Hand-over after the visit to the rural network operator

They want a three-phase vacuum breaker for 12 kV overhead lines, mounted on a pole, with a disconnector on the same unit, so that a lineman on the ground can see the line is open. We would make 1,500 a year.

**Electrical.** 12 kV, 50 Hz, 630 A continuous. It breaks 20 kA, and backup protection ends any fault within 1 s. Impulse 75 kV to earth and 85 kV across the visible break. The neutral is isolated. The coast is salty: 31 mm of creepage per kV.

**Fit.** Four M12 bolts in the existing cross-arm, 920 x 160 mm apart. Over everything, in any position, at most 1,200 long, 900 deep and 850 mm high. At most 150 kg for the pole crane. Incoming conductors end in M12 lugs. Outgoing ones end in flat 50 mm bar ends with two 13.5 mm holes, 40 mm apart. Either may pull with 500 N.

**Operation.** The pole cabinet gives 24 V DC, 10 A at most. The breaker must be ready to close again within 10 s. With that supply dead, linemen must still open and close everything by hookstick, with no pull above 300 N, and the breaker must still trip on overcurrent. It must not trip at 630 A.

**Safety.** The disconnector must not move while the breaker is closed, even with a man hanging on the stick (750 N). The breaker must not close with the disconnector part way. The operator padlocks the open position.

**Life.** 10,000 operations, -25 to +40 °C, mechanism protected to IP54.

**Cost.** Works cost below 2,400 euros.

**Our shop.** A medium-voltage switchgear maker: sheet metal, machining, presses, welding, resin casting and assembly in house. Outside suppliers do forging, moulding, heat treatment, plating, vacuum brazing, ceramics, springs, castings, extrusions and electronics.

# The design

**What the line asks of it**

Creepage must be 12 x 31 = 372 mm, and 75 kV calls for 120 mm of air. A conductor pulls with 500 N about 524 mm above the box roof, which makes 262 N m at a pole's foot. A man on the hookstick puts 750 N on the operating lever. The supply gives 24 x 10 = 240 W.

**Keeping weather and air off the vacuum bottle**

The bottle's ceramic is 120 mm long, a third of the creepage needed, so it needs a shedded housing. A porcelain shell filled with oil is heavy and can leak. An empty shell leaves air beside the ceramic, where discharges start. I choose cast epoxy in two halves, with a silicone cushion moulded on the bottle and squeezed by the bore. At 4,500 of each half a year, pressure gelation moulds are justified. They ask for 0.5° of draft in the bores.

Copper is sized by heat. The fixed stem is 17 mm across in its terminal, 227 mm²: 2.8 A/mm² at 630 A. At 20 kA it carries 88 A/mm², which heats it by about 50 K in 1 s.

Four M10 bolts on an 80 mm square hold each pole. The line's pull puts 262 / 0.08 = 3.3 kN on one pair. A 4 mm doubler, 204 mm wide, leads that out toward walls 214 mm apart inside.

**Where the visible break goes**

A separate disconnector needs six posts. If its hinges sit on the breaker's own outlets, three are enough, which saves mass and cost. Blades that swing sideways would carry their tips 318 x sin 52° = 251 mm toward the next phase. At a pitch of 340 mm that leaves 89 mm sideways to the next phase's fixed contact, too close for 120 mm of air. So they swing up, pushed by insulated rods from one shaft that turns 70°.

Each phase has two blades, one on each side of a 10 mm tongue. Their webs alone give 2 x 36 x 4 = 288 mm². Fault current in the same direction draws them together on the tongue; a single blade has no such help.

**Closing with a 240 W supply**

A contact spring presses each closed contact with 184 N/mm x 10.5 mm = 1.9 kN. Closing puts about 15 J into the three contact springs and 11 J into the opening spring. At 0.6 m/s the 12 mm of travel take 20 ms, so a direct drive needs 1.3 kW. A capacitor could supply that, but a lineman can't charge it by hookstick. A spring can be charged by motor or by hand.

The closing spring has 6 mm wire and works between about 830 and 1,700 N over 44 mm: 56 J. The gear motor gives 34 N m at the camshaft; the spring asks for up to about 30 before friction. At 45° a second, the 190° of charging take 4.2 s.

The crank stops 10° past dead centre. There the spring's lever arm is only 4.2 mm, so the latch roller, 22 mm from the axis, carries 1,690 x 4.2 / 22 = 320 N. A 40 N solenoid can release that through a lever.

That solenoid draws 7.5 A, and 7.5 / 0.82 = 9.1 A at -25 °C. The motor's switch feeds it only while the motor is off. An opening command can come while the motor runs, and a second such coil would then take 9.1 + 2.2 = 11.3 A. So the opening coil is of the same 30 N type as the overcurrent coils: 24 / 4.8 = 5 A, or 6.1 A cold. The motor is bought with a limiter that holds it to 3.5 A even as it starts, and lets the braking current pass. That is still enough for the motor's peak of 42 N m at the camshaft, which takes about 2.2 x 42 / 34 = 2.7 A.

A cam drives one lever, which moves a bar, three cranks and three toggles. An oil dashpot stops the bar. Its piston has a land only 2 mm long, so that cold oil brakes little more than warm.

**Two interlocks that need no current**

An electrical lock fails with the supply, so both are mechanical. A finger on the drive bar lies in a notch of a sector that is linked to the disconnector's shaft. Opening the breaker draws the bar back 30 mm, and the finger leaves the sector with nearly 2 mm to spare.

The worst wrong pull comes with the blades open: 750 N x 212 mm = 159 N m. The linkage raises it to about 500 N m on the sector's 28 mm shaft, or 115 MPa in torsion away from its pin holes. The shaft is quenched and tempered stainless steel. Its 8 mm spring pins come close to their limit: 500 / 0.028 = 18 kN on each shear plane, of about 21 by ISO 8752. Pins and holes have to be proved at 750 N; if the holes in the arm's mild steel hub stretch, it must be of stronger steel.

On the sector sits a slotted gate. A rod from the closing latch can be drawn through it only at the two ends of its turn, so the closing spring stays held with the blades part way.

**Tripping with the supply dead**

With an isolated neutral, every short circuit between phases passes through at least one outer phase. Two current transformers are therefore enough, and the third is saved. They slide over the resin necks of the outer poles, whose outlet rods are their primaries. They also feed the trip unit, which fires its own release coils. It is delivered set to 800 A.

**The box and its steel**

The box is one folded 3 mm sheet of stainless 304 between two end plates whose lower edges are the feet. Painted mild steel is cheaper, but rusts at scratches, welded studs and bolt holes in salt air. As 304 can pit there too, a salt-spray test has to show whether it must be 316L. The disconnector's frame is open and easy to dip, so it is galvanised steel.

**Making 1,500 a year**

Most flat metal parts are cut by laser, which needs no dies. Blades and crank plates, 9,000 of each a year, are stamped. Top terminals and hinge clamps are forged in copper, then drilled and slit. Shafts are turned; cam, latches and rollers are case-hardened. Bearing seats in the mechanism's side plates are bored after bending, in one set-up.

Motor, solenoids, switches, relay, rail terminals, plug, needle bearings, seals and fasteners are bought.

**Order of assembly**

1. Weld the box and press in its bush.
2. Braze the bottles and mould their cushions.
3. Build the poles, set each drive rod's length, and bolt them to the roof with their cranks.
4. Slide on the transformers; bolt on the disconnector frame.
5. Build the mechanism on the bench and hang it in from below. Add bar, interlock and handles.
6. Fit posts, push rods and blades. Pin the interlock with the blades home, fit the lever, then lay the wiring.
7. Set each wipe to between 2.7 and 3 mm at its eccentric wrist pin, test, and close the cover.

**Check against the brief**

- Length 1,075 of 1,200, depth 791 of 900, height 772 of 850 mm with the blades open, the tallest position: met.
- Mass 128 of 150 kg: met.
- Cross-arm holes 920 x 160 mm apart, 13 mm wide for M12; 13 mm holes for M12 lugs; bar ends 50 mm wide with two 13.5 mm holes 40 mm apart: met.
- Ready again in 10 s: to be tested at -25 °C. At the motor's rated speed it takes 4.2 s, but I estimate 32 N m with friction, close to the motor's 34.
- Supply of 10 A: to be tested at -25 °C. There I estimate 9.1 A for the closing coil alone, and 6.1 + 3.5 = 9.6 A for the opening coil while the motor starts.
- Hookstick below 300 N: to be tested. I estimate 207 N for the blades and about 210 N for charging.
- Lever and hookstick clear of the cross-arm: missed as long as the arm's length is unknown. With the blades open, the lever's end hangs 37 mm below the feet, 76 mm beyond them, so the cross-arm must end before it. The operator has to say whether the existing arm does so. If not, I have to work out a place for the lever where both it and the hookstick pass the arm.
- 630 A without overheating or tripping, overcurrent trip without supply, 20 kA: to be tested.
- Impulse levels and creepage: to be tested. I estimate 122 mm of air to earth, about 180 mm across the open blades and 380 mm of creepage.
- Line pull of 500 N: to be tested on the cast inserts.
- Disconnector blocked at 750 N: to be tested. I estimate 1° of give at the sector, where 2.4° would part the blades.
- No closing with the blades part way: to be tested.
- Padlock in the open position: to be tested with the operator's padlocks. A shackle up to 10 mm thick passes, and the shaft's stop plate meets it within a few degrees.
- 10,000 operations, -25 to +40 °C, IP54: to be tested.
- Works cost below 2,400 euros: not costed, and to be summed before release. Two transformers, three posts and laser-cut parts serve it.

Trade-offs I accept, and two risks that stay open:

- Fault heating is sized for 1 s. A 4 s rating would heat the thinnest stem by about 250 K, and would have to be proved by test.
- A trip command during closing acts only once the cam has dropped the lever. Open: I have to work out whether the trip unit's pulse outlasts that delay, and test closing on a fault.
- With the wipe at 4 mm instead of 3, I estimate only 4 J to spare at the cam's hardest point. A cam that stalls there leaves the contacts lightly pressed, and no trip can part them. So no wipe above 3 mm leaves the works, which spares about 3 x 184 N/mm x 11 mm x 1 mm = 6 J more. The stall is still an open risk: closing has to be tested cold with a worn spring, and if it comes near to stalling, cam or springs must change.
- Changing the motor means lowering the whole mechanism.

The model that follows has no new place for the lever yet. I release nothing for production until lever and hookstick are sure to clear the operator's arm.

design.py (build123d, millimetres) builds the pieces and their assembly, and ends with product, the parts list, where each made piece names the folder of its shop programs. Its other words: bodies: what moves as one, the first standing still; joins: how the copies of a body hold; joints: a tree, each at 0 in the pose drawn; stops: copies that meet at the end of a range; loops: pins that close a linkage; couples: gears, screws, belts and cables; followers: pushed along until they touch; springs: their two ends; order: each copy with the way it comes from, and how far; show: about six seconds of the product at work; stands: false if it is held, hung or bolted down; mounted: what a wall, door or bench holds; yearly: how many are made in a year; spec: the ratings, loads, sizes and flows of such a product; drives: what moves each axis; tools: tool points with their payload; harnesses: wires and cables with their ends, holds and runs, cut to length; fills: oil, gas, sand, potting or vacuum in a vessel, not drawn. Part 1 of 7:

FILE: design.py
"""Outdoor pole-mounted vacuum breaker, 12 kV 630 A 20 kA, with disconnector."""

from collections import defaultdict, namedtuple
from contextlib import contextmanager
from itertools import pairwise
from math import acos, atan2, copysign, cos, degrees, dist, pi, radians, sin, sqrt, tan

from build123d import *


def polar(r, angle, centre=(0, 0)):
    return (centre[0] + r * cos(radians(angle)), centre[1] + r * sin(radians(angle)))


def shift(point, du, dv):
    return (point[0] + du, point[1] + dv)


def seen(point, origin):
    """The point, measured from origin."""
    return (point[0] - origin[0], point[1] - origin[1])


def heading(a, b):
    return degrees(atan2(b[1] - a[1], b[0] - a[0]))


def turned(point, angle, centre):
    return polar(dist(centre, point), heading(centre, point) + angle, centre)


def corner(a, b, opposite):
    """The angle of a triangle between its sides a and b."""
    return degrees(acos((a * a + b * b - opposite * opposite) / (2 * a * b)))


Socket = namedtuple("Socket", "d mouth pin pin_y")  # where a spindle is pinned on a shaft of the mechanism

# ---------------------------------------------------------------- sizes: box
PITCH = 340
POLES = (-PITCH, 0, PITCH)
BOX_L, BOX_W, SKIRT_W, SHEET = 890, 220, 225, 3
BOX_LOW, BOX_TOP, JOGGLE = 28, 205, (49, 63)
END, WALL, SKIRT, ROOF = BOX_L / 2, BOX_W / 2, SKIRT_W / 2, BOX_TOP - SHEET
FOOT, FOOT_HOLES, FOOT_HOLE_D = 30, (920, 160), 13
LEDGE_Z, LEDGE_T, LEDGE_W, COVER_T, COVER_HOLE = 38, 5, 13, SHEET, 5.5
GASKET_T, GASKET_GAP, COVER_STOP, HOUSING_STOP = 3, 2, (7, 5.6), (10, 6.6)  # sponge, free and squeezed; the rings that keep that gap
INSIDE = (BOX_L - 2 * SHEET, SKIRT_W - 2 * SHEET)
COVER_STUDS = [(x, s * (INSIDE[1] - LEDGE_W) / 2) for x in range(-400, 401, 200) for s in (-1, 1)] + [(s * (INSIDE[0] - LEDGE_W) / 2, 0) for s in (-1, 1)]
LUG_SPAN, LUG_Y, LUG_W, LUG_T, LUG_EYE, LUG_EYE_D = 360, 105, 32, 4, 29, 16
BAIL_Z, BAIL_OFF, BAIL_WIRE, BAIL_W, BAIL_DROP, BAIL_ENDS, BAIL_BEND, BAIL_OUT, CLIP_Y, CLIP_T = 186, 4, 7, 100, 44, 200, 10.5, 38, 80, 2
BAIL_PATH = [(BAIL_ENDS / 2, 0), (BAIL_W / 2, 0), (BAIL_W / 2, -BAIL_DROP), (-BAIL_W / 2, -BAIL_DROP), (-BAIL_W / 2, 0), (-BAIL_ENDS / 2, 0)]
BREATHER, EARTH, POSITION_PLATE, SOCKET = (-193, 169), (-395, 90), (-151, 164), (-285, 143)  # x, z on the walls
SOCKET_FLANGE, SOCKET_HOLES, SOCKET_CUTOUT, SOCKET_GASKET_T, POSITION_PLATE_SIZE = 56, 45, 36, 2, (136, 60, 1)
SOCKET_Y = WALL + 0.8 * SOCKET_GASKET_T
ROOF_HOLE, DOUBLER = 50, (122, 204, 4)
CHEEK_TOP = ROOF - DOUBLER[2]
CONTROLLER_Z, CONTROLLER, CONTROLLER_STUDS = 92, (150, 84, 68), (170, 50)
CONTROLLER_ROOT_R = 1.5  # between wall and flange
BOARD, BOARD_HOLES, BOARD_HOLE_D, BOARD_CORNER, BOARD_LIFT = (92, 70, 1.6), (80, 58), 4.3, 3, 16
BOARD_AT, GROMMET_AT, GROMMET_HOLE = (-22, CONTROLLER_Z), (57, CONTROLLER_Z), 20  # y, z on the left end
BOSS_HOLE, BREATHER_THREAD, BREATHER_BORE, VENT_D, EARTH_BOLT = 28, (20, 1.5), 12, 3, 12
BREATHER_BOSS, BREATHER_HEAD, BREATHER_SHANK, BREATHER_FLOOR, VENT_AT = (54, 6.5), (50, 12), 11, 6, 4.5
BONDED_SEAL = (28, 20.7, 1.5)  # for M20
SPINDLE_D, SQUARE, SQUARE_D, SPINDLE_BOLT, STUB_END = 20, 14, 18.5, 6, 95.5  # square: across flats and corners
POINTER_SOCKET, HAND_SOCKET, SOCKET_PLAY, PIN_PLAY = Socket(12, 87.5, 4, 91.5), Socket(14, 77, 6, 87), 0.5, 0.2
SPINDLE_HOLE, BOSS_THREAD, BOSS_FLANGE, BOSS_FLATS = 27, (25, 1.5, 9.5), (36, 10.5), (32, 4)  # flange: across, high; flats: across, from
BOSS_SEAL, BOSS_NUT = (35, 25, 1.5), (30, 4)  # those of a cable gland M25
SPINDLE_SEAL_Y, POINTER_Y, HANDLE_Y, CHARGE_LEVER_Y = WALL + 5, 124, 180, 140  # the handle lies outermost, with room for a hook behind its rings
POINTER_T, HANDLE_T, CHARGE_LEVER_T = 2, 4, 6
HANDLE_ARM, HANDLE_RING, CHARGE_LEVER_L, CHARGE_RING = 128, (57, 4), 264, (60, 8)  # rings: mean diameter, wire

# ---------------------------------------------------------------- sizes: poles
BASE_D, BASE_H, LOWER_D, UPPER_D, COLLAR_D = 151, 42, 90, 115, 143
COLLAR_Z, OUTLET_Z, SPLIT_Z, POLE_TOP = 429, 455, 475, 675
SHED_PITCH, LOWER_SHED_Z, UPPER_SHED_Z = 22.8, 281, 517.5
LOWER_SHEDS, UPPER_SHEDS = (138, 131, 138, 131, 138), (149, 142, 149, 142, 149, 142, 149)
LOWER_BORE, UPPER_BORE, CEILING, CORE_DRAFT = 52, 90, 660, 0.5  # the bores at the outlet and at the split
POLE_BOLTS, COLLAR_BOLTS = 80, 82  # sides of the squares
FOOT_INSERT, COLLAR_INSERT = (18, 24, 10), (13, 13, 8)  # across, long, thread
COLLAR_GRIP, HEAD_ROOM = 30, 14
OUTLET_D, SLEEVE_D, SLEEVE_END, OUTLET_END, STRAP_BOLT = 18, 25, 181, 208, 30
CONTACT_Z, GAP, WIPE = 590, 9, 3
CONTACT_D, CONTACT_T, STEM_D, STEM_LOW, STEM_TOP = 44, 8, 20, 490, 719
BOTTLE_D, BOTTLE_BORE, BOTTLE_LOW, BOTTLE_HIGH, CUP_H, CUP_T = 80, 70, -68, 52, 10, 1  # from the contacts' plane
BELLOWS_D, BELLOWS_BORE, BELLOWS_TOP, BELLOWS_LOW = 40, 28, -31, BOTTLE_LOW - CUP_H + CUP_T
STEM_PITCH, STEM_KEYWAY, STUD_THREAD = 1.5, (4, 8, -45), (10, 25)  # keyway: wide, floor, end
STEM_GUIDE, GUIDE_FLANGE, STEM_COLLAR_D = (26, 20), (44, 2.5), 34  # across, high
STEM_NUT, STEM_NUT_FLATS, STEM_END_D, CUP_R, CUSHION_PRESS = (40, 10), (36, 4), 17, 32, 0.4  # nut: across, high; flats: across, from
STEM_SEAL, SHIELD_LEDGE = (24, 4, 2.5), (26.5, -27, 4)  # seal: its seat's bore and depth, its cord; ledge: radius, top, thick
STEM_LEAD = (19, 20)  # the cone over which that seal goes on: across at its tip, degrees
# Drawn and spun cups: sheet, inside radius, and the middle line (r, z) from the hole outward
END_CUP = (CUP_T, 2, (13.05, CUP_H - CUP_T / 2), (CUP_R, CUP_H - CUP_T / 2), (CUP_R, CUP_T / 2), (BOTTLE_D / 2, CUP_T / 2))
END_SHIELD = (0.8, 2, (21.5, CUP_H - CUP_T - 0.4), (CUP_R - 1, CUP_H - CUP_T - 0.4), (CUP_R - 1, -8))
VAPOUR_SHIELD = (1.2, 2.4, (23, SHIELD_LEDGE[1] + 0.6), (31.8, SHIELD_LEDGE[1] + 0.6), (31.8, 14), (23.6, 28))
BELLOWS_SHIELD = (0.8, 2.4, (STEM_D / 2 + 0.05, 0.4), (23, 0.4), (23, -19))
STRAP_W, STRAP_T, STRAP_H, FOIL_T = 56, 8, STEM_LOW - OUTLET_Z, 0.1
STRAP_ENDS, STRAP_LOOP, STRAP_BEND, STRAP_WINDOW, STRAP_CORNER = (-41, -16), 28.5, 9, 18, 14  # ends: y of the lower and the upper leg
STRAP_SEAT, STRAP_WELL = 21, (86, 8, 2)  # the outlet rod's end, from the axis; room under the strap: across, deep, draft
ROD_LOW, ROD_TOP, ROD_INSERT, ROD_D, ROD_END_D, ROD_RIBS = 286, 436, 24, 24, 32, (36.5, 11, (40,) * 8)  # ribs: first, pitch, diameters
ROD_STUD_D, ROD_NUT_D, ROD_NUT_HEAD, SHANK_THREAD = 16, 20, (22, 8), (22, 18)  # head: flats, high; thread: deep, engaged
ROD_STUD_TIP = STEM_LOW - ROD_TOP + STUD_THREAD[1] - 3  # short of the thread's end in the stem, so that it clamps the strap
SPRING_SEAT, SPRING_SEAT_D, SPRING_COLLAR, SHANK_D, SHANK_TIP = 217, 34, 265, 12, 7
SPRING_PLATE = (36, ROD_LOW - ROD_NUT_HEAD[1] - SPRING_COLLAR)  # flats, high
SHANK_SCREW = (SPRING_COLLAR - 3 - ROD_LOW, SHANK_THREAD[1] - ROD_NUT_HEAD[1])  # from, to
WIPE_PIN_Z, WIPE_PIN_D, WIPE_RESERVE, SLEEVE_FORK = 205.5, 6, 9.5, (28, -12, 11.5)  # fork: across, from, to
TERMINAL_Z, TERMINAL_BOSS_H, PALM_SLOPE, PALM_ROOT, PALM_L, PALM_HOLES = POLE_TOP + STEM_NUT[1], 22, 25, (17, 20.5), 68, (24, 56)
PALM_T, FORGING_DRAFT, SLIT, PINCH_BOLT, STEM_CLAMP, STEM_CLAMP_SCREW = 8, 3, 2, 8, (32, 42, 14), 6
TERMINAL_PINCH, STEM_PINCH, HINGE_PINCH = (12, -18.5, TERMINAL_BOSS_H / 2), (STEM_CLAMP[0] / 2, -15, STEM_CLAMP[2] / 2), (10, -19, (OUTLET_END - SLEEVE_END) / 2)  # seats of the pinch bolts
PALM_HEEL = polar(PALM_T, PALM_SLOPE - 90, PALM_ROOT)  # the dies part here
CAP, CAP_FRONT, CAP_BOSS, CAP_WALL = (45, 53, 36), 30, (28, 11), 2
CT_POLES, CT_Y, CT_D, CT_W, CT_RECESS = (POLES[0], POLES[2]), -133, 144, 68, (48, 5)
CT_CORE, CT_BUILD, CT_RATIO = (78, 120, 38), 6, (800, 5)  # core: bore, outside, width
CT_WINDOW, CT_BED, CT_PRESS, CT_FLANGE, LEAD_SLEEVE = 33, 1, 0.3, (45, 3, 1.4), (9.7, 8)  # the collar's flange: across, thick, edge radius
BOWED_WASHER, COLLAR_GAP = (30, 25.5, 0.3, 1.7), 1.5  # outside, inside, sheet, height
CT_FLOOR, CT_SEAM = CT_W / 2 - CT_RECESS[1], (124, 0.8)  # the ring on the front face: across, deep
CT_TAIL_D, CT_TAIL_LOW, CT_SHED_Z, CT_SHED_PITCH, CT_SHEDS, CT_ELBOW_Z = 26, 215, 247, 20.2, (78,) * 6, 112
CT_TUBE, CT_TUBE_THREAD, ELBOW, ELBOW_EDGE, GLAND, GLAND_BORE = (22, 10), (16, 1.5, 16), (36, 40, 5), 1.5, (20, 1.5, 16.5), 12  # threads: size, pitch, length
CT_TUBE_LOW, ELBOW_Y, LEAD_SLEEVE_Z = CT_ELBOW_Z + 8 - CT_TAIL_LOW, -WALL - BONDED_SEAL[2], CT_TAIL_LOW + 10
LEAD_SLEEVE_L = OUTLET_Z - CT_CORE[1] / 2 - CT_BUILD - LEAD_SLEEVE_Z

# ---------------------------------------------------------------- sizes: drive, as x, z; angles as seen from the front
PIVOT_Z, THROW, TOGGLE, LEAN, SWING = 100, 28, 45, 11, 35
ECCENTRIC, WRIST_D, ECCENTRIC_D, WRIST_THREAD, WRIST_END, WRIST_HEAD = 1, 14, 11, (8, 14), 32, (17, 5)  # the wrist pin; thread: size, length; head: flats, high
BAR_ARM, LINK_ARM, HANG = 50, 29, -90 + SWING / 2
TOGGLE_PIN, BAR_PIN, LINK_PIN = polar(THROW, 90 - LEAN), polar(BAR_ARM, HANG), polar(LINK_ARM, HANG)
WRIST_Z = PIVOT_Z + TOGGLE_PIN[1] + sqrt(TOGGLE**2 - (TOGGLE_PIN[0] - ECCENTRIC) ** 2)
BAR_AT, BAR_TAIL = shift(BAR_PIN, 0, PIVOT_Z), 14
LINK_T, LINK_PLAY, TWIN_T, CHEEK_T, CHEEK_Y = 10, 0.8, 5, 4, 15  # the play takes up the scatter of rolled plate
TWIN_Y = (LINK_T + LINK_PLAY) / 2 + TWIN_T
PIN_D, DRIVER_D, STUD_D, STUD_SEAT, ROLLER_SEAT, STOP_PIN_D, HAND_STOP_D, CROSS_PIN_D, GUIDE_ROLLER_D = 10, 8, 8, 6, 7, 6, 10, 4, 19
WRIST_Y = CHEEK_Y + CHEEK_T + 0.3  # of the wrist pin's head and washer
TIE_L, TIE_ANGLE, TIE_D, TIE_T, TIE_Y = 30, 195, 16, 4, CHEEK_Y + CHEEK_T + 0.5  # the links from the right crank's pivot to the side plates
TIE, TIE_GRIP = polar(TIE_L, TIE_ANGLE, (POLES[2], PIVOT_Z)), 2 * (TIE_Y + TIE_T) + 0.1
CRANK_HUB, LEVER_HUB = (18, 12), (25, 20)  # seat of the plates, bore for the bushes
FRONT_Y, REAR_Y, PLATE_T = -32, 60, 5  # inner faces of the side plates
FRONT_OUT, REAR_OUT = FRONT_Y - PLATE_T, REAR_Y + PLATE_T
CAMSHAFT, MAIN, TRUNNION, PILLAR = (140, 138), (180, PIVOT_Z), (376, 138), (48, 73)
CHARGE, HANDLE, POSITION = (51, 120), (282, 158), (-151, 96)
MODULE, BACKLASH, WHEEL_TEETH, WHEEL_T, PINION_TEETH, PINION_HUB_D, PINION_HUB, PINION_L = 1.5, 0.08, 75, 16, 21, 22, 8, 20
MOTOR_ANGLE, MOTOR_PCD, MOTOR_SPIGOT, MOTOR_SCREW = 218, 44, 32, 5
MOTOR = polar(MODULE * (WHEEL_TEETH + PINION_TEETH) / 2, MOTOR_ANGLE, CAMSHAFT)
PINION_ANGLE = MOTOR_ANGLE + (MOTOR_ANGLE * WHEEL_TEETH % 360) / PINION_TEETH
MOTOR_SCREWS = [polar(MOTOR_PCD / 2, angle, MOTOR) for angle in range(0, 360, 90)]
CAM_ARM, LATCH_ARM, LATCH_ANGLE, ROLLER_D, NEEDLE_WALL = 42, 45, 60, 20, 2
CAM_ROLLER, LATCH_ROLLER = polar(CAM_ARM, 180 + SWING / 2, MAIN), polar(LATCH_ARM, LATCH_ANGLE, MAIN)
CAM_BASE, CAM_RISE, CAM_DROP, CAM_HEEL, OVERTRAVEL, FIXTURE_D, CAM_FIXTURE = 15, 120, 153, 145, 0.5, 6.6, polar(28, 25)  # latch and half shaft fall in between rise and drop
CAM_TOP = dist(CAMSHAFT, CAM_ROLLER) - ROLLER_D / 2 + OVERTRAVEL
PROP, TAIL, LATCH_LEAN, LATCH_CROWN, LATCH_LIFT = 52, 50, 6, 35, 15
TRIP_LATCH = polar(PROP, LATCH_ANGLE - 90, LATCH_ROLLER)
SHAFT_D, JOURNAL_D, AXLE_D, CAMSHAFT_D = 14, 12, 18, 20
BUSH_D, HAND_BUSH_D, LATCH_BUSH_D, SLEEVE_SEAT, SLEEVE_L = JOURNAL_D + 2, HAND_SOCKET.d + 2, SHAFT_D + 2, 32, 12
KEY_W, KEY_FLOOR, KEYWAY_TOP = 6, CAMSHAFT_D / 2 - 3.5, CAMSHAFT_D / 2 + 2.8  # section and keyways DIN 6885
CAM_T, SHIM, END_PLAY = 8, (28, 20.06, 0.5), 0.2  # shim rings DIN 988 are picked to leave the camshaft that play each way
KEY_L = {"Key": 10, "Cam key": CAM_T, "Wheel key": 14, "Crank key": 18}
ROOT_R = 0.5  # in the corners of keyways and notches, against quench cracks
TRIP, TRIP_FLAT, TRIP_TURN = shift(TRIP_LATCH, SHAFT_D / 2 + 0.02, TAIL + 0.3), 12, 22
CLOSE_ROLLER_ARM, CLOSE_ROLLER_ANGLE, CLOSE_ROLLER_D, CLOSE_PROP, CLOSE_OVERLAP, CLOSE_TURN = 22, 105, 16, 70, 3.5, 11.5
CLOSE_ROLLER = polar(CLOSE_ROLLER_ARM, CLOSE_ROLLER_ANGLE, CAMSHAFT)
CLOSE, CLOSE_REACH = polar(CLOSE_PROP, CLOSE_ROLLER_ANGLE - 90, CLOSE_ROLLER), CLOSE_PROP - CLOSE_ROLLER_D / 2 - 0.02
CLOSE_PIN_ANGLE, TRIP_PIN_ANGLE, SECTOR_PIN_ANGLE = 30, -45, -45
CLOSE_FIXTURE, SECTOR_FIXTURE = ((-24, 1), 5), ((17, 24), 6)  # second holes, by which closing latch and sector are held for milling: place, across
CRANK_R, SPRING_CRANK_T, PAST_CENTRE, SPRING_Y, ROD_SEAT, TRUNNION_SEAT = 22, 20, 10, -74, 46, 12
SPRING_ROD_D, SPRING_ROD_L, ROD_EYE_T, ROD_COLLAR_T, ROD_TAIL_D, DRAW_THREAD, TRUNNION_HEAD = 24, 264, 12, 4, 12, (6, 14), (45, 40)
CRANK_PIN = polar(CRANK_R, -PAST_CENTRE, CAMSHAFT)
RATCHET_TEETH, RATCHET_R, RATCHET_ROOT, RATCHET_FACE, RATCHET_HOOK, RATCHET_T = 18, 34, 29.5, 82, 1, 12
BEARING_Y, SWITCH_Y, SWITCH_CAM_PIN_Y = (FRONT_OUT - 2, REAR_OUT + 2), FRONT_Y + 3, -12
CRANK_Y, RATCHET_Y, WHEEL_Y, PINION_Y = -39.5, BEARING_Y[1] - SLEEVE_L - END_PLAY, 83.5, 86.5  # rear faces
KEYS = {"crank": ("Crank key", CRANK_Y - SPRING_CRANK_T / 2, -1), "cam": ("Cam key", 0, 1), "ratchet": ("Key", RATCHET_Y - RATCHET_T / 2, 1), "wheel": ("Wheel key", WHEEL_Y - WHEEL_T / 2, 1)}  # piece, y, side
LEVER_T, LEVER_Y, ROCKER_Y, CLOSE_LATCH_Y, FORK_Y = 8, 83, 74.2, 42, 23  # rear faces
SHOULDER_Y = (FRONT_Y + 1.2, REAR_Y - 1.2)  # of the shafts between the flanged bushes
CHARGE_ARM, CHARGE_TURN, CHARGE_SHAFT_D, ARM_SQUARE, ARM_FACE, PAWL_T, PAWL_TRACK, NOSE_R = 50, 18, 20, 15, SHOULDER_Y[1] - LINK_T, 5, 7, 1.7
PAWL_PIVOT = polar(CHARGE_ARM, 90 + CHARGE_TURN / 2, CHARGE)
PAWL_NOSE = polar(RATCHET_ROOT + NOSE_R + 0.02, 117.5, CAMSHAFT)
HOLD_NOSE = polar(RATCHET_ROOT + NOSE_R + 1.6, -88, CAMSHAFT)  # it drops in well before the hand lever's stroke ends
ROCKER_PIN, CLOSE_KNEE, CLOSE_TIP, TRIP_HORN = shift(HANDLE, -50, 0), shift(CLOSE, 17, -29), shift(CLOSE, 18, -58), shift(TRIP, 0, 18)
RETURN_SPAN, PEG_D = dist(CLOSE_KNEE, TRIP_HORN), 5  # all return springs are alike
LATCH_PEG, HOLD_PEG, PAWL_PEG = shift(TRIP_LATCH, 0, -18), shift(MAIN, 0, -21), shift(PAWL_PIVOT, 30, 2.4)
ARM_TAIL, PILLAR_D, PLATE_BOLT, LATCH_SPAN, LATCH_POST_D = 22, 16, 8, 61, 8
ARM_PEG, ARM_POST = polar(ARM_TAIL, 170 + CHARGE_TURN / 2, CHARGE), (32, 66)
LATCH_POST, HOLD_POST, PAWL_POST = polar(LATCH_SPAN, -25, LATCH_PEG), polar(RETURN_SPAN, 180, HOLD_PEG), polar(RETURN_SPAN, 212, PAWL_PEG)
BLOCK_Y, BLOCK_R, BLOCK_W, BLOCK_END, BLOCK_PLAY, BLOCK_PIN_ARM = 26.5, 56, 10, 75, 0.8, 26  # the pawl that blocks the closing shaft; y of its middle
BLOCK_PIN, BLOCK_PEG, BLOCK_REACH, BLOCK_ANGLE = polar(BLOCK_PIN_ARM, LATCH_ANGLE, MAIN), shift(MAIN, 20, 0), 42, CLOSE_PIN_ANGLE - 90
BLOCK_TAIL, BLOCK_TAIL_R = polar(36, 210), 16  # its counterweight
BLOCK_POST, BLOCK_CLIPS = polar(RETURN_SPAN, 72, BLOCK_PEG), [(BLOCK_Y + way * (PAWL_T / 2 + 0.1), way) for way in (-1, 1)]
PEG_EYE, POST_EYE = 15, 26  # from the foot to the neck for the spring's hook
PAWL_SPRING_Y, LATCH_SPRING_Y, LEVER_SPRING_Y, ROCKER_SPRING_Y = REAR_OUT - POST_EYE, -14, LEVER_Y - LEVER_T + PEG_EYE, ROCKER_Y - LEVER_T + PEG_EYE
ARM_STOPS = [polar(10 + HAND_STOP_D / 2, 90 + s * (90 + CHARGE_TURN / 2), polar(42, 90 + s * CHARGE_TURN / 2, CHARGE)) for s in (1, -1)]
HANDLE_CLOSE, HANDLE_OPEN, ROCKER_TAIL, ROCKER_TAIL_R, ROCKER_TAIL_ANGLE = -13.5, 9.5, 34, 7, -24
ROCKER_PIN_D, TRIP_PLAY, CLOSE_PLAY = 6, 2.4, 5.2  # the centred handle's pin stands so far off both levers
ROCKER_PEG, ROCKER_POST = (polar(ROCKER_TAIL + span, ROCKER_TAIL_ANGLE, HANDLE) for span in (0, dist(ARM_POST, ARM_PEG)))  # in line with its axis: the spring centres it
ROCKER_STOPS = [turned(shift(HANDLE, ROCKER_TAIL, s * (ROCKER_TAIL_R + HAND_STOP_D / 2)), ROCKER_TAIL_ANGLE - turn, HANDLE) for s, turn in ((1, HANDLE_CLOSE), (-1, HANDLE_OPEN))]
LEVER_STOPS = [shift(CLOSE_KNEE, 8.9, -17), turned(shift(CLOSE_KNEE, -7.7, -17), -CLOSE_TURN, CLOSE), shift(TRIP_HORN, -8, -1), turned(shift(TRIP_HORN, 8, -1), -TRIP_TURN, TRIP)]
COIL_STROKE, COIL_AXIS, COIL_SCREW, COIL_HOLES = 10, 15, 4, [(36, -7), (36, 7)]
COIL_X, COIL_W, PUSH_PIN_D, PLUNGER_D, PLUNGER_X = (12, 57), 28, 4, 14, (28, 41, 61)  # from the push pin's tip: the body; the plunger's cone and end
FINGER_SEAT, FINGER_W, FINGER_T, FINGER_SCREW, TRIP_FLAT_W = 3.5, 10, 3, 3, 14
LOBE_T, LOBE_R, LOBE_DROP, LOBE_END = 6, 20, 5, 80
TRIP_COIL_Y, TRIP_COIL_X, SHELF_Z, CLOSE_COIL = (-14.5, 14, 42.5), TRIP[0] - FINGER_SEAT + 0.2, 121, shift(CLOSE_TIP, 5.2, -1)
CLOSE_COIL_SCREWS = [shift(CLOSE_COIL, *p) for p in COIL_HOLES]
SHELF_X, SHELF_T, SHELF_LEG, SHELF_SCREW, SHELF_SCREWS = 290, 3, 20, 5, [(290, 108), (302, 108)]
MICROSWITCH, MICROSWITCH_SCREW, MICROSWITCH_HOLES = shift(CAMSHAFT, 6.3, 29), 3, [(11.1, -5.15), (-11.1, 5.15)]
TAB_X, TAB_W, TAB_BEND, TAB_REACH, HANGER_HOLE = (78, 226), 28, 1.5 * PLATE_T, 17, 10
HANGERS = [(TAB_X[0], FRONT_OUT - TAB_REACH), (TAB_X[0], REAR_OUT + TAB_REACH), (TAB_X[1], FRONT_Y + TAB_REACH), (TAB_X[1], REAR_Y - TAB_REACH)]
BAR_LUG, SPRING_STUD, FORK_PIN = (-265, 76), (-117, 76), (POSITION[0] + BAR_PIN[0], BAR_AT[1])
SPRING_STUD_D, STUD_SPIGOT, STUD_FLAT = 22, 12, (5, 26)  # flat: from the axis, long
OPENING_SEAT, OPENING_GUIDE, OPENING_TAIL, OPENING_FORK, CAGE_HOLE = 20, (15, 132), (12, 240), (13, LINK_T + LINK_PLAY), (3, 192)  # across, and how far from the pin; fork: throat, gap
OPENING_ABUTMENT = shift(SPRING_STUD, -STUD_FLAT[0] - 2.5, 0)  # on a washer
FORK_ANGLE, SWITCH_TRAVEL = heading(POSITION, FORK_PIN), 2.2
BRACKET_X, BRACKET_Y, BRACKET_T, BRACKET_STUDS = (-257, -102), -20, 4, [(-245, -40), (-140, -40)]
AUX_HOLES, AUX_SHAFT_D, AUX_PIN_D, PEG_NECK, PEG_NECK_W, PEG_KNURL = 36, 8, 3, 3.4, 2.6, 12
INTERLOCK, INTERLOCK_BOSS, LIP_SEAL = (-18, 73), (42, 9), (35, 4)  # y, z of the shaft; across, thick
LOCK_SHAFT_D, LOCK_BUSH, LOCK_HOLE, SECTOR_HUB_D, SECTOR_R = 28, (32, 20), 38, 42, 61  # bush: across, long
LOCK_FINGER_T, LOCK_PLAY, SECTOR_NOTCH, KEEPER_SLOT = 9.6, 0.1, 11, 18  # the finger's play in the keeper, and to the flank of each notch that blocks
FINGER_Z, FINGER_KNEE, FINGER_TIP, FINGER_H, FINGER_LEAD, KEEPER_T, SECTOR_T = 121, 410, 440, 12, (4, 1.5), 15, 15
KEEPER_X = END - SHEET - KEEPER_T
SECTOR_X = KEEPER_X - 0.3 - SECTOR_T
GATE_ARM_Y, GATE_PIN, EYE_BOLT = -41, (CLOSE[0] + 15, 100), (6, 60, 14, 7)  # eye bolt: thread, length, eye, thick
GATE_GRIP = 16 + PIN_PLAY  # of the clip pin through eye bolt and arm
GATE_END_PLAY = GATE_GRIP - LEVER_T - EYE_BOLT[3]
GATE_Y = GATE_ARM_Y - LEVER_T - (GATE_END_PLAY + EYE_BOLT[3]) / 2
GATE_AT, GATE_T, GATE_R, GATE_SLOT, GATE_HOLE, GATE_PLAY = (GATE_Y, GATE_PIN[1]), 6, 55, 7.5, 12, 0.5  # y, z of the rod
GATE_ROD_D, GATE_ROD_X, GATE_NECK, GATE_THREAD_L, GATE_GUIDE = 10, (GATE_PIN[0] + 50, 440), (5, 8), 16, (24, 10.6, 10)  # neck: across, long; guide: wide, notch, thick

# ---------------------------------------------------------------- sizes: oil dashpot, from its seat toward the drive bar
DASHPOT_SEAT, DASHPOT_STUD, DASHPOT_THREAD = (16, 30, 204), (8, 12), (24, 1.5, 10)  # seat: thick, high, long; threads: size, (pitch,) length
DASHPOT_D, DASHPOT_L, DASHPOT_FLOOR, DASHPOT_BORE, DASHPOT_THROAT, DASHPOT_STROKE = 30, 46, 3, 22.3, 22.15, 5.5
PISTON_Z, PISTON_D, PISTON_T, PISTON_LAND, PISTON_ROD_D, PISTON_PORT_D, PISTON_PCD, VALVE_LIFT = 23, 22, 5, 2, 8, 3, 12.4, 1.2
GUIDE_T, GUIDE_RIM, GUIDE_NOSE_D, DASHPOT_FLATS, ROD_SEAL = 9, 3, 12, (27, 12), (11.2, 2.6, -7)  # flats: across, long; seal's groove: across, wide, middle
SEALING_RING, FOAM_RING = (29, 24.2, 2), (22, GUIDE_NOSE_D - 0.5, 3)  # copper ring DIN 7603 A
GUIDE_Z, GUIDE_LOW = DASHPOT_L + SEALING_RING[2], DASHPOT_L - DASHPOT_THREAD[2]
DASHPOT_CORE, DASHPOT_TAPPED = DASHPOT_THREAD[0] - DASHPOT_THREAD[1], GUIDE_LOW - 2 * DASHPOT_THREAD[1]

# ---------------------------------------------------------------- sizes: wiring
RAIL_AT, RAIL_L, RAIL_HOLES, TERMINAL_W, TERMINAL_L, TERMINAL_H, MOUTH_H = (-172, 44), 200, 175, 5.2, 47.7, 47.5, 23
CT_NETS, RELEASE_NETS, SUPPLY_NETS = ("CT_A", "CT_C", "STAR_A", "STAR_C", "STAR"), ("RETURN_A", "RETURN_C", "COIL_A", "COIL_C"), ("+24V", "0V", "COIL_0V", "CHARGED", "READY")
SIGNAL_NETS = ("OPEN", "OPEN_RETURN", "IS_CLOSED_1", "IS_CLOSED_2", "IS_OPEN_1", "IS_OPEN_2")
RAIL_NETS = CT_NETS + RELEASE_NETS + SUPPLY_NETS + SIGNAL_NETS  # one terminal each, from the left
RELAY, RELAY_MOUTHS = (17.5, 70, 58), (-4.5, 4.5)  # it needs no screwdriver, and so takes the place over the position shaft, before the signals' terminals
BOARD_NETS = {"CT_A": "CT_A", "RETURN_A": "RETURN_A", "COIL_A": "STORE", "STAR": "STAR", "COIL_C": "STORE", "RETURN_C": "RETURN_C", "CT_C": "CT_C"}  # at its terminal block: the wire's, and the board's
RAIL_BRIDGES = {"STAR_A": 3, "0V": 2, "CHARGED": 2}  # first terminal, poles
EARTH_STUD, SWITCH_GROMMET, LEAD_AT, LEAD_HOLE, TIE_BRIDGE = (84, 140), (90, 166), 47, 11, (16, 6, 6, 1)  # stud: y, z on the left end; bridge: span, width, height, sheet
AUX_DECKS, AUX_TABS, TAB, MOTOR_L, MOTOR_TABS = (-13, -25, -37, -49), (-12, -4, 4, 12), (0.5, 4.8, 7), 141.5, 17

# ---------------------------------------------------------------- sizes: disconnector, as y, z; angles as seen from the right
FRAME_X, FRAME_T, FRAME_TOP, FRAME_LOW, FRAME_FLANGE = 440, 4, 202, 95, 44
TILT, BEAM_EDGE, POST_SET = 30, (-397, 113), 33
BEAM_W, BEAM_H, BEAM_T, BEAM_L = 75, 55, 9, 2 * (FRAME_X - FRAME_T)  # rolled angle DIN 1029
FRAME_BOLT, FRAME_BOLT_X, FRAME_BOLT_Z, PADLOCK_HOLE = 10, 416, (118, 176), (-174.5, 135)
FRAME_BOSS, FRAME_BOSS_HOLE, FRAME_THREAD = (20, 24), 16, 15  # across, long
FRAME_BOLTS = [(s * FRAME_BOLT_X, z) for s in (-1, 1) for z in FRAME_BOLT_Z[::-1]]
POST_FOOT, POST_H, POST_SHED_Z, POST_SHED_PITCH, POST_SHEDS = polar(POST_SET, TILT, BEAM_EDGE), 210, 46, 27.3, (100, 82, 100, 82, 100)
POST_CORE_D, POST_SLEEVE_D, POST_CAP_H, POST_SOCKET, PALM_SCREWS = 28, 36, 54, 30, (22, 16)
POST_BOLT, PALM_SCREW, ANCHOR_SCREW, ANCHOR_THREAD, CLEVIS_PIN_D, RIVET_HOLE = 12, 6, 10, 10, 8, 3.1
POST_CORE_L = POST_H - 2 * (POST_CAP_H - POST_SOCKET)
OUTER_PALM, OUTER_PALM_BACK, OUTER_PALM_HOLES = (50, 130, 8), 24, (20, 60)  # holes from the tip
HATCH, HATCH_PITCH, HATCH_GROOVE = (45, 80), 5, 0.3  # on the palm's contact face
TONGUE_T, HINGE, BLADE_ANGLE, BLADE_L, BLADE_W, BLADE_T = 10, (-228, 497), 211, 318, 36, 4
TONGUE_W, TONGUE_H, TONGUE_LEAD, BLADE_BOLT_HOLE = 28, 42, 3, 8.2
BLADE_HEEL, BLADE_NOSE, BLADE_LIP, BLADE_BEND = 9, (20, 17), 11.6, 3.5  # nose: wide, behind the hinge
ROD_AT, JAW_AT, JAW_COVER, JAW_COVER_END = 103, 262, (81, 46, 48), 325
JAW_KEYHOLES = {-1: (14.6, 12), 1: (7.8, 6.5)}  # eye and throat, for the bolt's head and for its end
BLADE_X, HINGE_SPRING_L, JAW_SPRING_L = TONGUE_T / 2 + BLADE_T, 19, 11.4
SHAFT, MAIN_SHAFT_D, MAIN_JOURNAL_D, MAIN_BUSH_SEAT, OPENING = (-208, 172), 28, 25, 30, 70
CRANK_T, ROD_CRANK, ROD_CRANK_ANGLE = 6, 89, 196
ROD_FOOT, ROD_HEAD = polar(ROD_CRANK, ROD_CRANK_ANGLE, SHAFT), polar(ROD_AT, BLADE_ANGLE, HINGE)
PUSH_ROD_L, SHEATH, ROD_CORE_D = dist(ROD_FOOT, ROD_HEAD), (25, 231), 12
ROD_SHED_Z, ROD_SHED_PITCH, ROD_SHEDS, SHEATH_D, SHEATH_END_D = 57, 27.8, (48, 67) * 3, 21, 27
ROD_CAP, CAP_THREAD_L = (176, 232), 20  # from, to, along the push rod
EYE_THREAD, EYE_THREAD_L, EYE_SHANK, EYE_D = 10, 30, 81, 16
STRUT_X, STRUT_CRANK, ANCHOR_DOWN, ANCHOR_IN, STRUT_SEATS = 170, 62, 36, 30, (18, 23)
STRUT_BORE, CLEVIS_GAP, ROD_SOCKET, ROD_EYE = 10, CRANK_T + 0.4, 26, (TONGUE_T - 0.6, 40)  # eye: thick, long
STRUT_PLAY, STRUT_DRAIN = 0.5, (5, 21)  # drain: across, from the eye
ROD_CORE_L = ROD_CAP[0] + ROD_SOCKET - SHEATH[0]
ANCHOR_THROAT, STRUT_THROAT, FORK_THROAT = 11, 15, 20  # from the pin to the slot's floor
ANCHOR_BOLT = polar(ANCHOR_DOWN, TILT - 90, BEAM_EDGE)
ANCHOR = polar(ANCHOR_IN, TILT, ANCHOR_BOLT)
STRUT_ANGLE = heading(SHAFT, ANCHOR) + OPENING / 2
STRUT_PIN = polar(STRUT_CRANK, STRUT_ANGLE, SHAFT)
HUB_D, HUB_L, HUB_PIN_D, LEVER_X, QUADRANT_X, INTERLOCK_X, INTERLOCK_T = 38, 28, 8, 551, -431, 458, 5
LEVER_ANGLE, LEVER_ARM, LEVER_W, LABEL_AT, LABEL, LABEL_RIVETS = 29, 281, 50, 141, (66, 38, 1), 52
MAIN_END_PLAY = 0.6  # each way, for the scatter of the sawn beam between the arms
STOP_R, STOP_ANGLE, STOP_D, PADLOCK_LOBE, MAIN_CLIP_X = 50, -100, 16, (60, 120), FRAME_X + 4 + MAIN_END_PLAY  # lobe: radius, angle of its edge
LOCK_CRANK, LOCK_CRANK_ANGLE, LOCK_LINK, LOCK_ARM = 75, 15, 36, 150
LOCK_LINK_X, LOCK_ARM_X = (INTERLOCK_X + k * (INTERLOCK_T + 0.2) for k in (1, 2))
LOCK_PIN, LOCK_PIN_OPEN = polar(LOCK_CRANK, LOCK_CRANK_ANGLE, SHAFT), polar(LOCK_CRANK, LOCK_CRANK_ANGLE - OPENING, SHAFT)
LOCK_ARM_ANGLE, LOCK_ARM_OPEN = (heading(INTERLOCK, p) + corner(dist(INTERLOCK, p), LOCK_ARM, LOCK_LINK) for p in (LOCK_PIN, LOCK_PIN_OPEN))
LOCK_KNEE, LOCK_TURN = polar(LOCK_ARM, LOCK_ARM_ANGLE, INTERLOCK), LOCK_ARM_OPEN - LOCK_ARM_ANGLE
HUB_X, LOCK_HUB_L = (INTERLOCK_X + INTERLOCK_T, LEVER_X - HUB_L), 14

# ---------------------------------------------------------------- sizes: fits, threads and springs
RUN, SLIP, RACEWAY = 0.05, 0.02, 0.01  # play of a running fit, of a pinned hub and under needles, off the shaft
SPACER_PLAY, FLATS_PLAY, STUD_PRESS, SLEEVE_PRESS, CUP_PRESS = 0.2, 0.1, 0.03, 0.05, 0.02
PITCHES = {3: 0.5, 4: 0.7, 5: 0.8, 6: 1, 8: 1.25, 10: 1.5, 12: 1.75}
CLEAR = {3: 3.4, 4: 4.5, 5: 5.5, 6: 6.6, 8: 9, 10: 11, 12: 13}  # clearance holes
THICK_WASHER, LOCK_WASHER, LARGE_WASHER = (21, 8.4, 4), (15, 8.4, 0.8), (18, 6.4, 1.6)  # DIN 7349, DIN 6798 A, ISO 7093
CONICAL_WASHERS = {8: (18, 8.4, 2), 10: (23, 10.5, 2.5)}  # DIN 6796, pressed flat
PRESSURE_PLATE = (25, 10.5, 4)  # DIN 7349; it spreads the rod stud's pull over the soft strap
PRESSURE_PLATE_Z = STEM_LOW - STRAP_T - PRESSURE_PLATE[2]
ROD_SHOULDER_Z = PRESSURE_PLATE_Z - CONICAL_WASHERS[10][2]
TAP_RUN_OUT, REAMING_STOCK, COUNTERSINK = 3, 0.3, 2.24  # pitches; on the diameter; times the screw, ISO 10642

# Coil springs: wire, outside, active coils, free length, fitted length
SPRINGS = {
    "Closing spring": (6, 38, 20, 242, dist(CRANK_PIN, TRUNNION) - ROD_SEAT - TRUNNION_SEAT),
    "Opening spring": (3.2, 22.5, 29, 210, dist(BAR_LUG, OPENING_ABUTMENT) - OPENING_SEAT),
    "Contact spring": (6, 32, 4, 58.5, SPRING_COLLAR - SPRING_SEAT),
    "Return spring": (0.9, 7, 30, 39.5, RETURN_SPAN + PEG_NECK + 0.9),
    "Lever spring": (1.6, 11, 16, 45, dist(ARM_POST, ARM_PEG) + PEG_NECK + 1.6),
    "Latch spring": (2.5, 15, 12, 58.5, LATCH_SPAN + PEG_NECK + 2.5),
    "Release spring": (1.2, 8.5, 21, 44.5, RETURN_SPAN + PEG_NECK + 1.2),
    "Dashpot spring": (1.6, 20, 3.5, 25, PISTON_Z - DASHPOT_FLOOR),
    "Strut spring": (3.5, 27, 10, 89, dist(ANCHOR, STRUT_PIN) - sum(STRUT_SEATS)),
    "Hinge spring": (3, 16, 3, 21.5, HINGE_SPRING_L),
    "Jaw spring": (1.8, 13, 2.5, 15.4, JAW_SPRING_L),
}

# ---------------------------------------------------------------- features
CUT = Mode.SUBTRACT
ON_FLOOR = (Align.CENTER, Align.CENTER, Align.MIN)


def outline(*points):
    """A closed outline through (u, v) or (u, v, corner radius)."""
    with BuildSketch() as sketch:
        Polygon(*[p[:2] for p in points], align=None)
        for r in sorted({p[2] for p in points if len(p) > 2}):
            fillet([v for v in sketch.vertices() if any(p[2:] == (r,) and dist(p[:2], (v.X, v.Y)) < 0.001 for p in points)], r)
    return sketch.sketch


def folded(t, r, *line):
    """The section of a sheet t thick along its middle line, with bends of inside radius r."""
    ways = [heading(a, b) for a, b in pairwise(line)]
    sides = {1: [], -1: []}
    for side, row in sides.items():
        for point, before, after in zip(line, ways[:1] + ways, ways + ways[-1:]):
            turn = (after - before + 180) % 360 - 180
            edge = polar(side * t / 2 / cos(radians(turn / 2)), before + turn / 2 + 90, point)
            row.append((*edge, r if turn * side > 0 else r + t) if turn else edge)
    return outline(*sides[1], *sides[-1][::-1])


def sheds(core, first, pitch, diameters, under, over, blend=2):
    """Outline points of a row of sheds on a core, upward; under and over: thickness at the root, from the rim's plane."""
    points = []
    for k, d in enumerate(diameters):
        z = first + k * pitch
        points += [(core / 2, z - under, blend), (d / 2, z - 0.9, 0.8), (d / 2, z + 0.9, 0.8), (core / 2, z + over, blend)]
    return points


def drafted(d, length):
    """The radius of a cored bore, so far toward its mouth from where it is d across."""
    return d / 2 + length * tan(radians(CORE_DRAFT))


def spin(*points, mode=Mode.ADD):
    """Revolves an outline of (r, z) about z."""
    revolve(Plane.XZ * outline(*points), Axis.Z, mode=mode)


def rod(d, z0, z1, mode=Mode.ADD):
    with Locations((0, 0, min(z0, z1))):
        Cylinder(d / 2, abs(z1 - z0), align=ON_FLOOR, mode=mode)


def bore(d, z0, z1):
    rod(d, z0, z1, CUT)


def tap_drill(d, pitch=None):
    return round(d - (pitch or PITCHES[d]), 1)


def drilled_hole(d, mouth, floor, point=140):
    """A blind hole along z that ends in the drill's point."""
    tip = floor + copysign(d / 2 / tan(radians(point / 2)), floor - mouth)
    with BuildPart(mode=Mode.PRIVATE) as hole:
        spin((0, mouth), (d / 2, mouth), (d / 2, floor), (0, tip))
    add(hole.part, mode=CUT)


def tapped_hole(d, mouth, end):
    bore(d, mouth, end)
    drilled_hole(tap_drill(d), mouth, end + copysign(TAP_RUN_OUT * PITCHES[d], end - mouth))

def reamed_hole(d, mouth, end):
    bore(d, mouth, end)
    drilled_hole(d - REAMING_STOCK, mouth, end + copysign(1, end - mouth))


def block(xs, ys, zs, mode=Mode.ADD):
    with Locations((sum(xs) / 2, sum(ys) / 2, sum(zs) / 2)):
        Box(*(abs(b - a) for a, b in (xs, ys, zs)), mode=mode)


def groove(d, z0, z1):
    spin((d / 2, z0), (d / 2 + 3, z0), (d / 2 + 3, z1), (d / 2, z1), mode=CUT)


def cross_hole(d, z, angle=0, length=50):
    with Locations(Plane((0, 0, z), z_dir=(*polar(1, angle), 0))):
        Cylinder(d / 2, length, mode=CUT)


def flats(across, z0, z1):
    """Two flats, square to y."""
    for s in (-1, 1):
        block((-30, 30), (s * across / 2, s * 30), (z0, z1), CUT)


def squared(across, z0, z1):
    """A square that drives a lever."""
    for angle in (0, 90):
        with Locations(Rot(Z=angle)):
            flats(across - FLATS_PLAY, z0, z1)


def circles(d, *centres, mode=Mode.ADD):
    with Locations(*centres):
        Circle(d / 2, mode=mode)


def holes(d, *centres):
    circles(d, *centres, mode=CUT)


def square_hole(across, d, angle=0):
    """For a square that is milled on a shaft of that diameter."""
    with BuildSketch(mode=Mode.PRIVATE) as hole:
        Circle(d / 2 + FLATS_PLAY)
        Rectangle(across, across, angle, mode=Mode.INTERSECT)
    add(hole.sketch, mode=CUT)


def web(*bosses):
    """A lever's outline: round bosses (u, v, r), each joined to the next by tangents."""
    for a, b in pairwise(bosses):
        way, flare = heading(a, b), degrees(acos((a[2] - b[2]) / dist(a[:2], b[:2])))
        with BuildSketch(mode=Mode.PRIVATE) as span:
            with BuildLine():
                heel = ThreePointArc(*[polar(a[2], way + turn, a) for turn in (flare, 180, -flare)])
                toe = ThreePointArc(*[polar(b[2], way + turn, b) for turn in (-flare, 0, flare)])
                Line(heel @ 1, toe @ 0)
                Line(toe @ 1, heel @ 0)
            make_face()
        add(span.sketch)


def blend(sketch, r):
    """Rounds the sharp inside corners of the outline."""
    face = sketch.faces()[0]
    nooks = [v for v in face.outer_wire().vertices() if sum(face.is_inside(polar(0.05, angle, (v.X, v.Y))) for angle in range(1, 360, 10)) > 19]
    fillet([v for v in sketch.vertices() if v in nooks], r)


def round_corners(part, r, along, end):
    """Rounds the corners of a sheet's edge: those that run along one axis, at the far end of another."""
    fillet(part.edges().filter_by(along).group_by(end)[-1], r)


def break_ends(part, size=0.5):
    """Chamfers the outer rims at both ends of a turned piece."""
    rims = part.edges().filter_by(GeomType.CIRCLE).group_by(Axis.Z)
    chamfer([row.sort_by(SortBy.RADIUS)[-1] for row in (rims[0], rims[-1])], size)


def hexagon(af, z0, z1):
    with BuildPart(mode=Mode.PRIVATE) as head:
        with BuildSketch(Plane.XY.offset(z0)):
            RegularPolygon(af / 2, 6, major_radius=False)
        extrude(amount=z1 - z0)
        spin((0, z0), (0.49 * af, z0), (0.59 * af, z0 + 0.06 * af), (0.59 * af, z1 - 0.06 * af), (0.49 * af, z1), (0, z1), mode=Mode.INTERSECT)
    add(head.part)


def tube(outside, inside, length):
    with BuildPart() as part:
        rod(outside, 0, length)
        bore(inside, 0, length)
    return part.part


def ring(outside, inside, length, edge=0.5):
    """A turned sleeve or roller."""
    with BuildPart() as part:
        rod(outside, 0, length)
        break_ends(part, edge)
        bore(inside, 0, length)
    return part.part


def flat_link(length, t, radii, bores):
    with BuildPart() as part:
        with BuildSketch():
            web((0, 0, radii[0]), (length, 0, radii[1]))
            holes(bores[0], (0, 0))
            holes(bores[1], (length, 0))
        extrude(amount=t)
    return part.part


def headed_pin(d, grip, play=RUN):
    """A pin with its head above z = 0 and a groove for an E-clip beyond the grip."""
    with BuildPart() as part:
        rod(d + 4, 0, 2.5)
        rod(d - play, -grip - 3, 0)
        break_ends(part)
        groove(CLIP_GROOVES[d], -grip - E_CLIPS[CLIP_GROOVES[d]][1] - 0.05, -grip)
    return part.part


def make_spring(name):
    wire, outside, _, _, fitted = SPRINGS[name]
    return tube(outside, outside - 2 * wire, fitted)


def make_hooked_spring(name):
    """Its length is taken between the middles of the hooks' wire, and it is drawn that far"""
    wire, outside, _, _, fitted = SPRINGS[name]
    r = (outside - wire) / 2
    with BuildPart() as part:
        with BuildSketch(Plane.YZ):
            circles(wire, (0, 2 * r))
        revolve(axis=Axis((0, 0, r), (0, -1, 0)), revolution_arc=270)
        with Locations(Plane((0, 0, 2 * r), z_dir=(1, 0, 0))):
            rod(wire, 0, r)
        split(bisect_by=Plane.XY)
        mirror(about=Plane.XY.offset(fitted / 2))
        with Locations((0, 0, 2 * r)):
            add(tube(outside, outside - 2 * wire, fitted - 4 * r))
    return part.part


# ---------------------------------------------------------------- standard parts
HEXAGONS = {4: (7, 2.8, 3.2), 5: (8, 3.5, 4.7), 6: (10, 4, 5.2), 8: (13, 5.3, 6.8), 10: (16, 6.4, 8.4), 12: (18, 7.5, 10.8), 20: (30, 12.5, 10)}  # flats, head, nut
WASHERS = {5: (5.3, 10, 1), 8: (8.4, 16, 1.6), 10: (10.5, 20, 2), 12: (13, 24, 2.5)}
SPRING_WASHERS = {6: (6.1, 11.8, 1.6), 8: (8.1, 14.8, 2), 10: (10.2, 18.1, 2.2), 12: (12.2, 21.1, 2.5)}  # DIN 127 B
SOCKET_HEADS = {3: (5.5, 2.5), 4: (7, 3), 5: (8.5, 4), 6: (10, 5), 8: (13, 6)}
E_CLIPS, CLIP_GROOVES = {3.2: (7, 0.6), 5: (11, 0.7), 7: (14, 0.9), 8: (16, 1)}, {4: 3.2, 6: 5, 8: 7, 10: 8}
CIRCLIPS = {12: (11.5, 1, 1.8), 18: (17, 1.2, 2.4), 20: (19, 1.2, 2.6), 25: (23.9, 1.2, 3)}  # groove, thickness, width
STUD_FLANGES = {4: 5.5, 5: 6.5, 8: 9}  # ISO 13918 PT


def circlip_groove(d, z, way):
    """A groove that begins at z and runs that way along the shaft."""
    groove(CIRCLIPS[d][0], *sorted((z, z + way * (CIRCLIPS[d][1] + 0.1))))


def make_bolt(d, length):
    with BuildPart() as part:
        rod(d, -length, 0)
        chamfer(part.edges().sort_by(Axis.Z)[0], 0.6)
        hexagon(HEXAGONS[d][0], 0, HEXAGONS[d][1])
    return part.part


def make_screw(d, length):
    with BuildPart() as part:
        rod(d, -length, 0)
        rod(SOCKET_HEADS[d][0], 0, d)
        break_ends(part, 0.08 * d)
        with BuildSketch(Plane.XY.offset(d)):
            RegularPolygon(SOCKET_HEADS[d][1] / 2, 6, major_radius=False)
        extrude(amount=-0.55 * d, mode=CUT)
    return part.part


def make_countersunk_screw(d, length):
    with BuildPart() as part:
        spin((0, -length), (0.4 * d, -length), (d / 2, 0.1 * d - length), (d / 2, -0.62 * d), (1.12 * d, 0), (0, 0))
        with BuildSketch():
            RegularPolygon(0.3 * d, 6, major_radius=False)
        extrude(amount=-0.44 * d, mode=CUT)
    return part.part


def make_nut(d, locking=False):
    af, _, high = HEXAGONS[d]
    with BuildPart() as part:
        hexagon(af, 0, high)
        if locking:
            spin((0, high), (0.47 * af, high), (0.4 * af, high + 0.3 * d), (0, high + 0.3 * d))
        bore(d, 0, 2 * high)
    return part.part


def make_flange_nut():
    """M4."""
    with BuildPart() as part:
        hexagon(HEXAGONS[4][0], 0, 4.65)
        spin((0, 0), (5, 0), (5, 0.9), (3.4, 1.6), (0, 1.6))
        bore(4, 0, 5)
    return part.part


def make_washer(d):
    inside, outside, t = WASHERS[d]
    return tube(outside, inside, t)


def make_spring_washer(d):
    """Pressed flat, as it lies under a tight head."""
    inside, outside, t = SPRING_WASHERS[d]
    with BuildPart() as part:
        add(tube(outside, inside, t))
        block((0, outside), (-t / 4, t / 4), (0, t), CUT)
    return part.part


def make_e_clip(d):
    outside, t = E_CLIPS[d]
    with BuildPart() as part:
        with BuildSketch():
            Circle(outside / 2)
            Circle(d / 2, mode=CUT)
            Rectangle(outside, 0.85 * d, align=(Align.MIN, Align.CENTER), mode=CUT)
        extrude(amount=t)
    return part.part


def make_circlip(d):
    seat, t, width = CIRCLIPS[d]
    eyes = [polar(seat / 2 + 1.6, -90 + s * 400 / seat) for s in (-1, 1)]
    with BuildPart() as part:
        with BuildSketch():
            with Locations((0, 0.2 * width)):
                Circle(seat / 2 + 0.8 * width)
            with Locations(*eyes):
                Circle(2)
            holes(1.7, *eyes)
            Circle(seat / 2, mode=CUT)
            Rectangle(3.4, d, align=(Align.CENTER, Align.MAX), mode=CUT)
        extrude(amount=t)
    return part.part


def make_spring_pin(d, length):
    with BuildPart() as part:
        rod(d, -length / 2, length / 2)
        break_ends(part, 0.1 * d)
        bore(0.6 * d, -length / 2, length / 2)
        block((-0.06 * d, 0.06 * d), (-d, 0), (-length, length), CUT)
    return part.part


def make_grooved_pin(d, length):
    with BuildPart() as part:
        rod(d, 0, length)
        break_ends(part, 0.4)
    return part.part


def make_weld_stud(d, length):
    with BuildPart() as part:
        rod(STUD_FLANGES[d], 0, 1)
        rod(d, 1, length)
        chamfer(part.edges().sort_by(Axis.Z)[-1], 0.5)
    return part.part


def make_rivet(d, grip):
    with BuildPart() as part:
        spin((0, -grip - 1.8), (1.6, -grip - 1.8, 1.5), (2.6, -grip), (d / 2, -grip), (d / 2, 0), (2.6, 0), (1.6, 1.8, 1.5), (0, 1.8))
    return part.part


def make_o_ring(inside, cord):
    with BuildPart() as part:
        Torus((inside + cord) / 2, cord / 2)
    return part.part


def make_interlock_bush():
    with BuildPart() as part:
        add(tube(LOCK_BUSH[0] + 0.04, LOCK_SHAFT_D, LOCK_BUSH[1]))
        chamfer(part.edges().filter_by(GeomType.CIRCLE), 0.5)
    return part.part


def make_gland_nut():
    af, high = BOSS_NUT
    with BuildPart() as part:
        hexagon(af, 0, high)
        bore(BOSS_THREAD[0], 0, high)
    return part.part


def make_lip_seal():
    r, (outside, wide) = (LOCK_SHAFT_D - RUN) / 2, LIP_SEAL
    with BuildPart() as part:
        spin((r + 0.6, 0), (outside / 2, 0), (outside / 2, wide), (outside / 2 - 1, wide), (outside / 2 - 1, 1), (r + 1.4, 1), (r + 0.9, wide - 0.5), (r, wide - 0.5), (r, wide - 1.5))
    return part.part


def make_wrapped_bush(d, length):
    """ISO 3547: it is rolled oversize for a seat of H7."""
    return tube(d + 2.04, d, length)


def make_flanged_bush(d, length):
    with BuildPart() as part:
        rod(d + 8, 0, 1)
        rod(d + 2.04, 1 - length, 0)
        bore(d, 1 - length, 1)
    return part.part
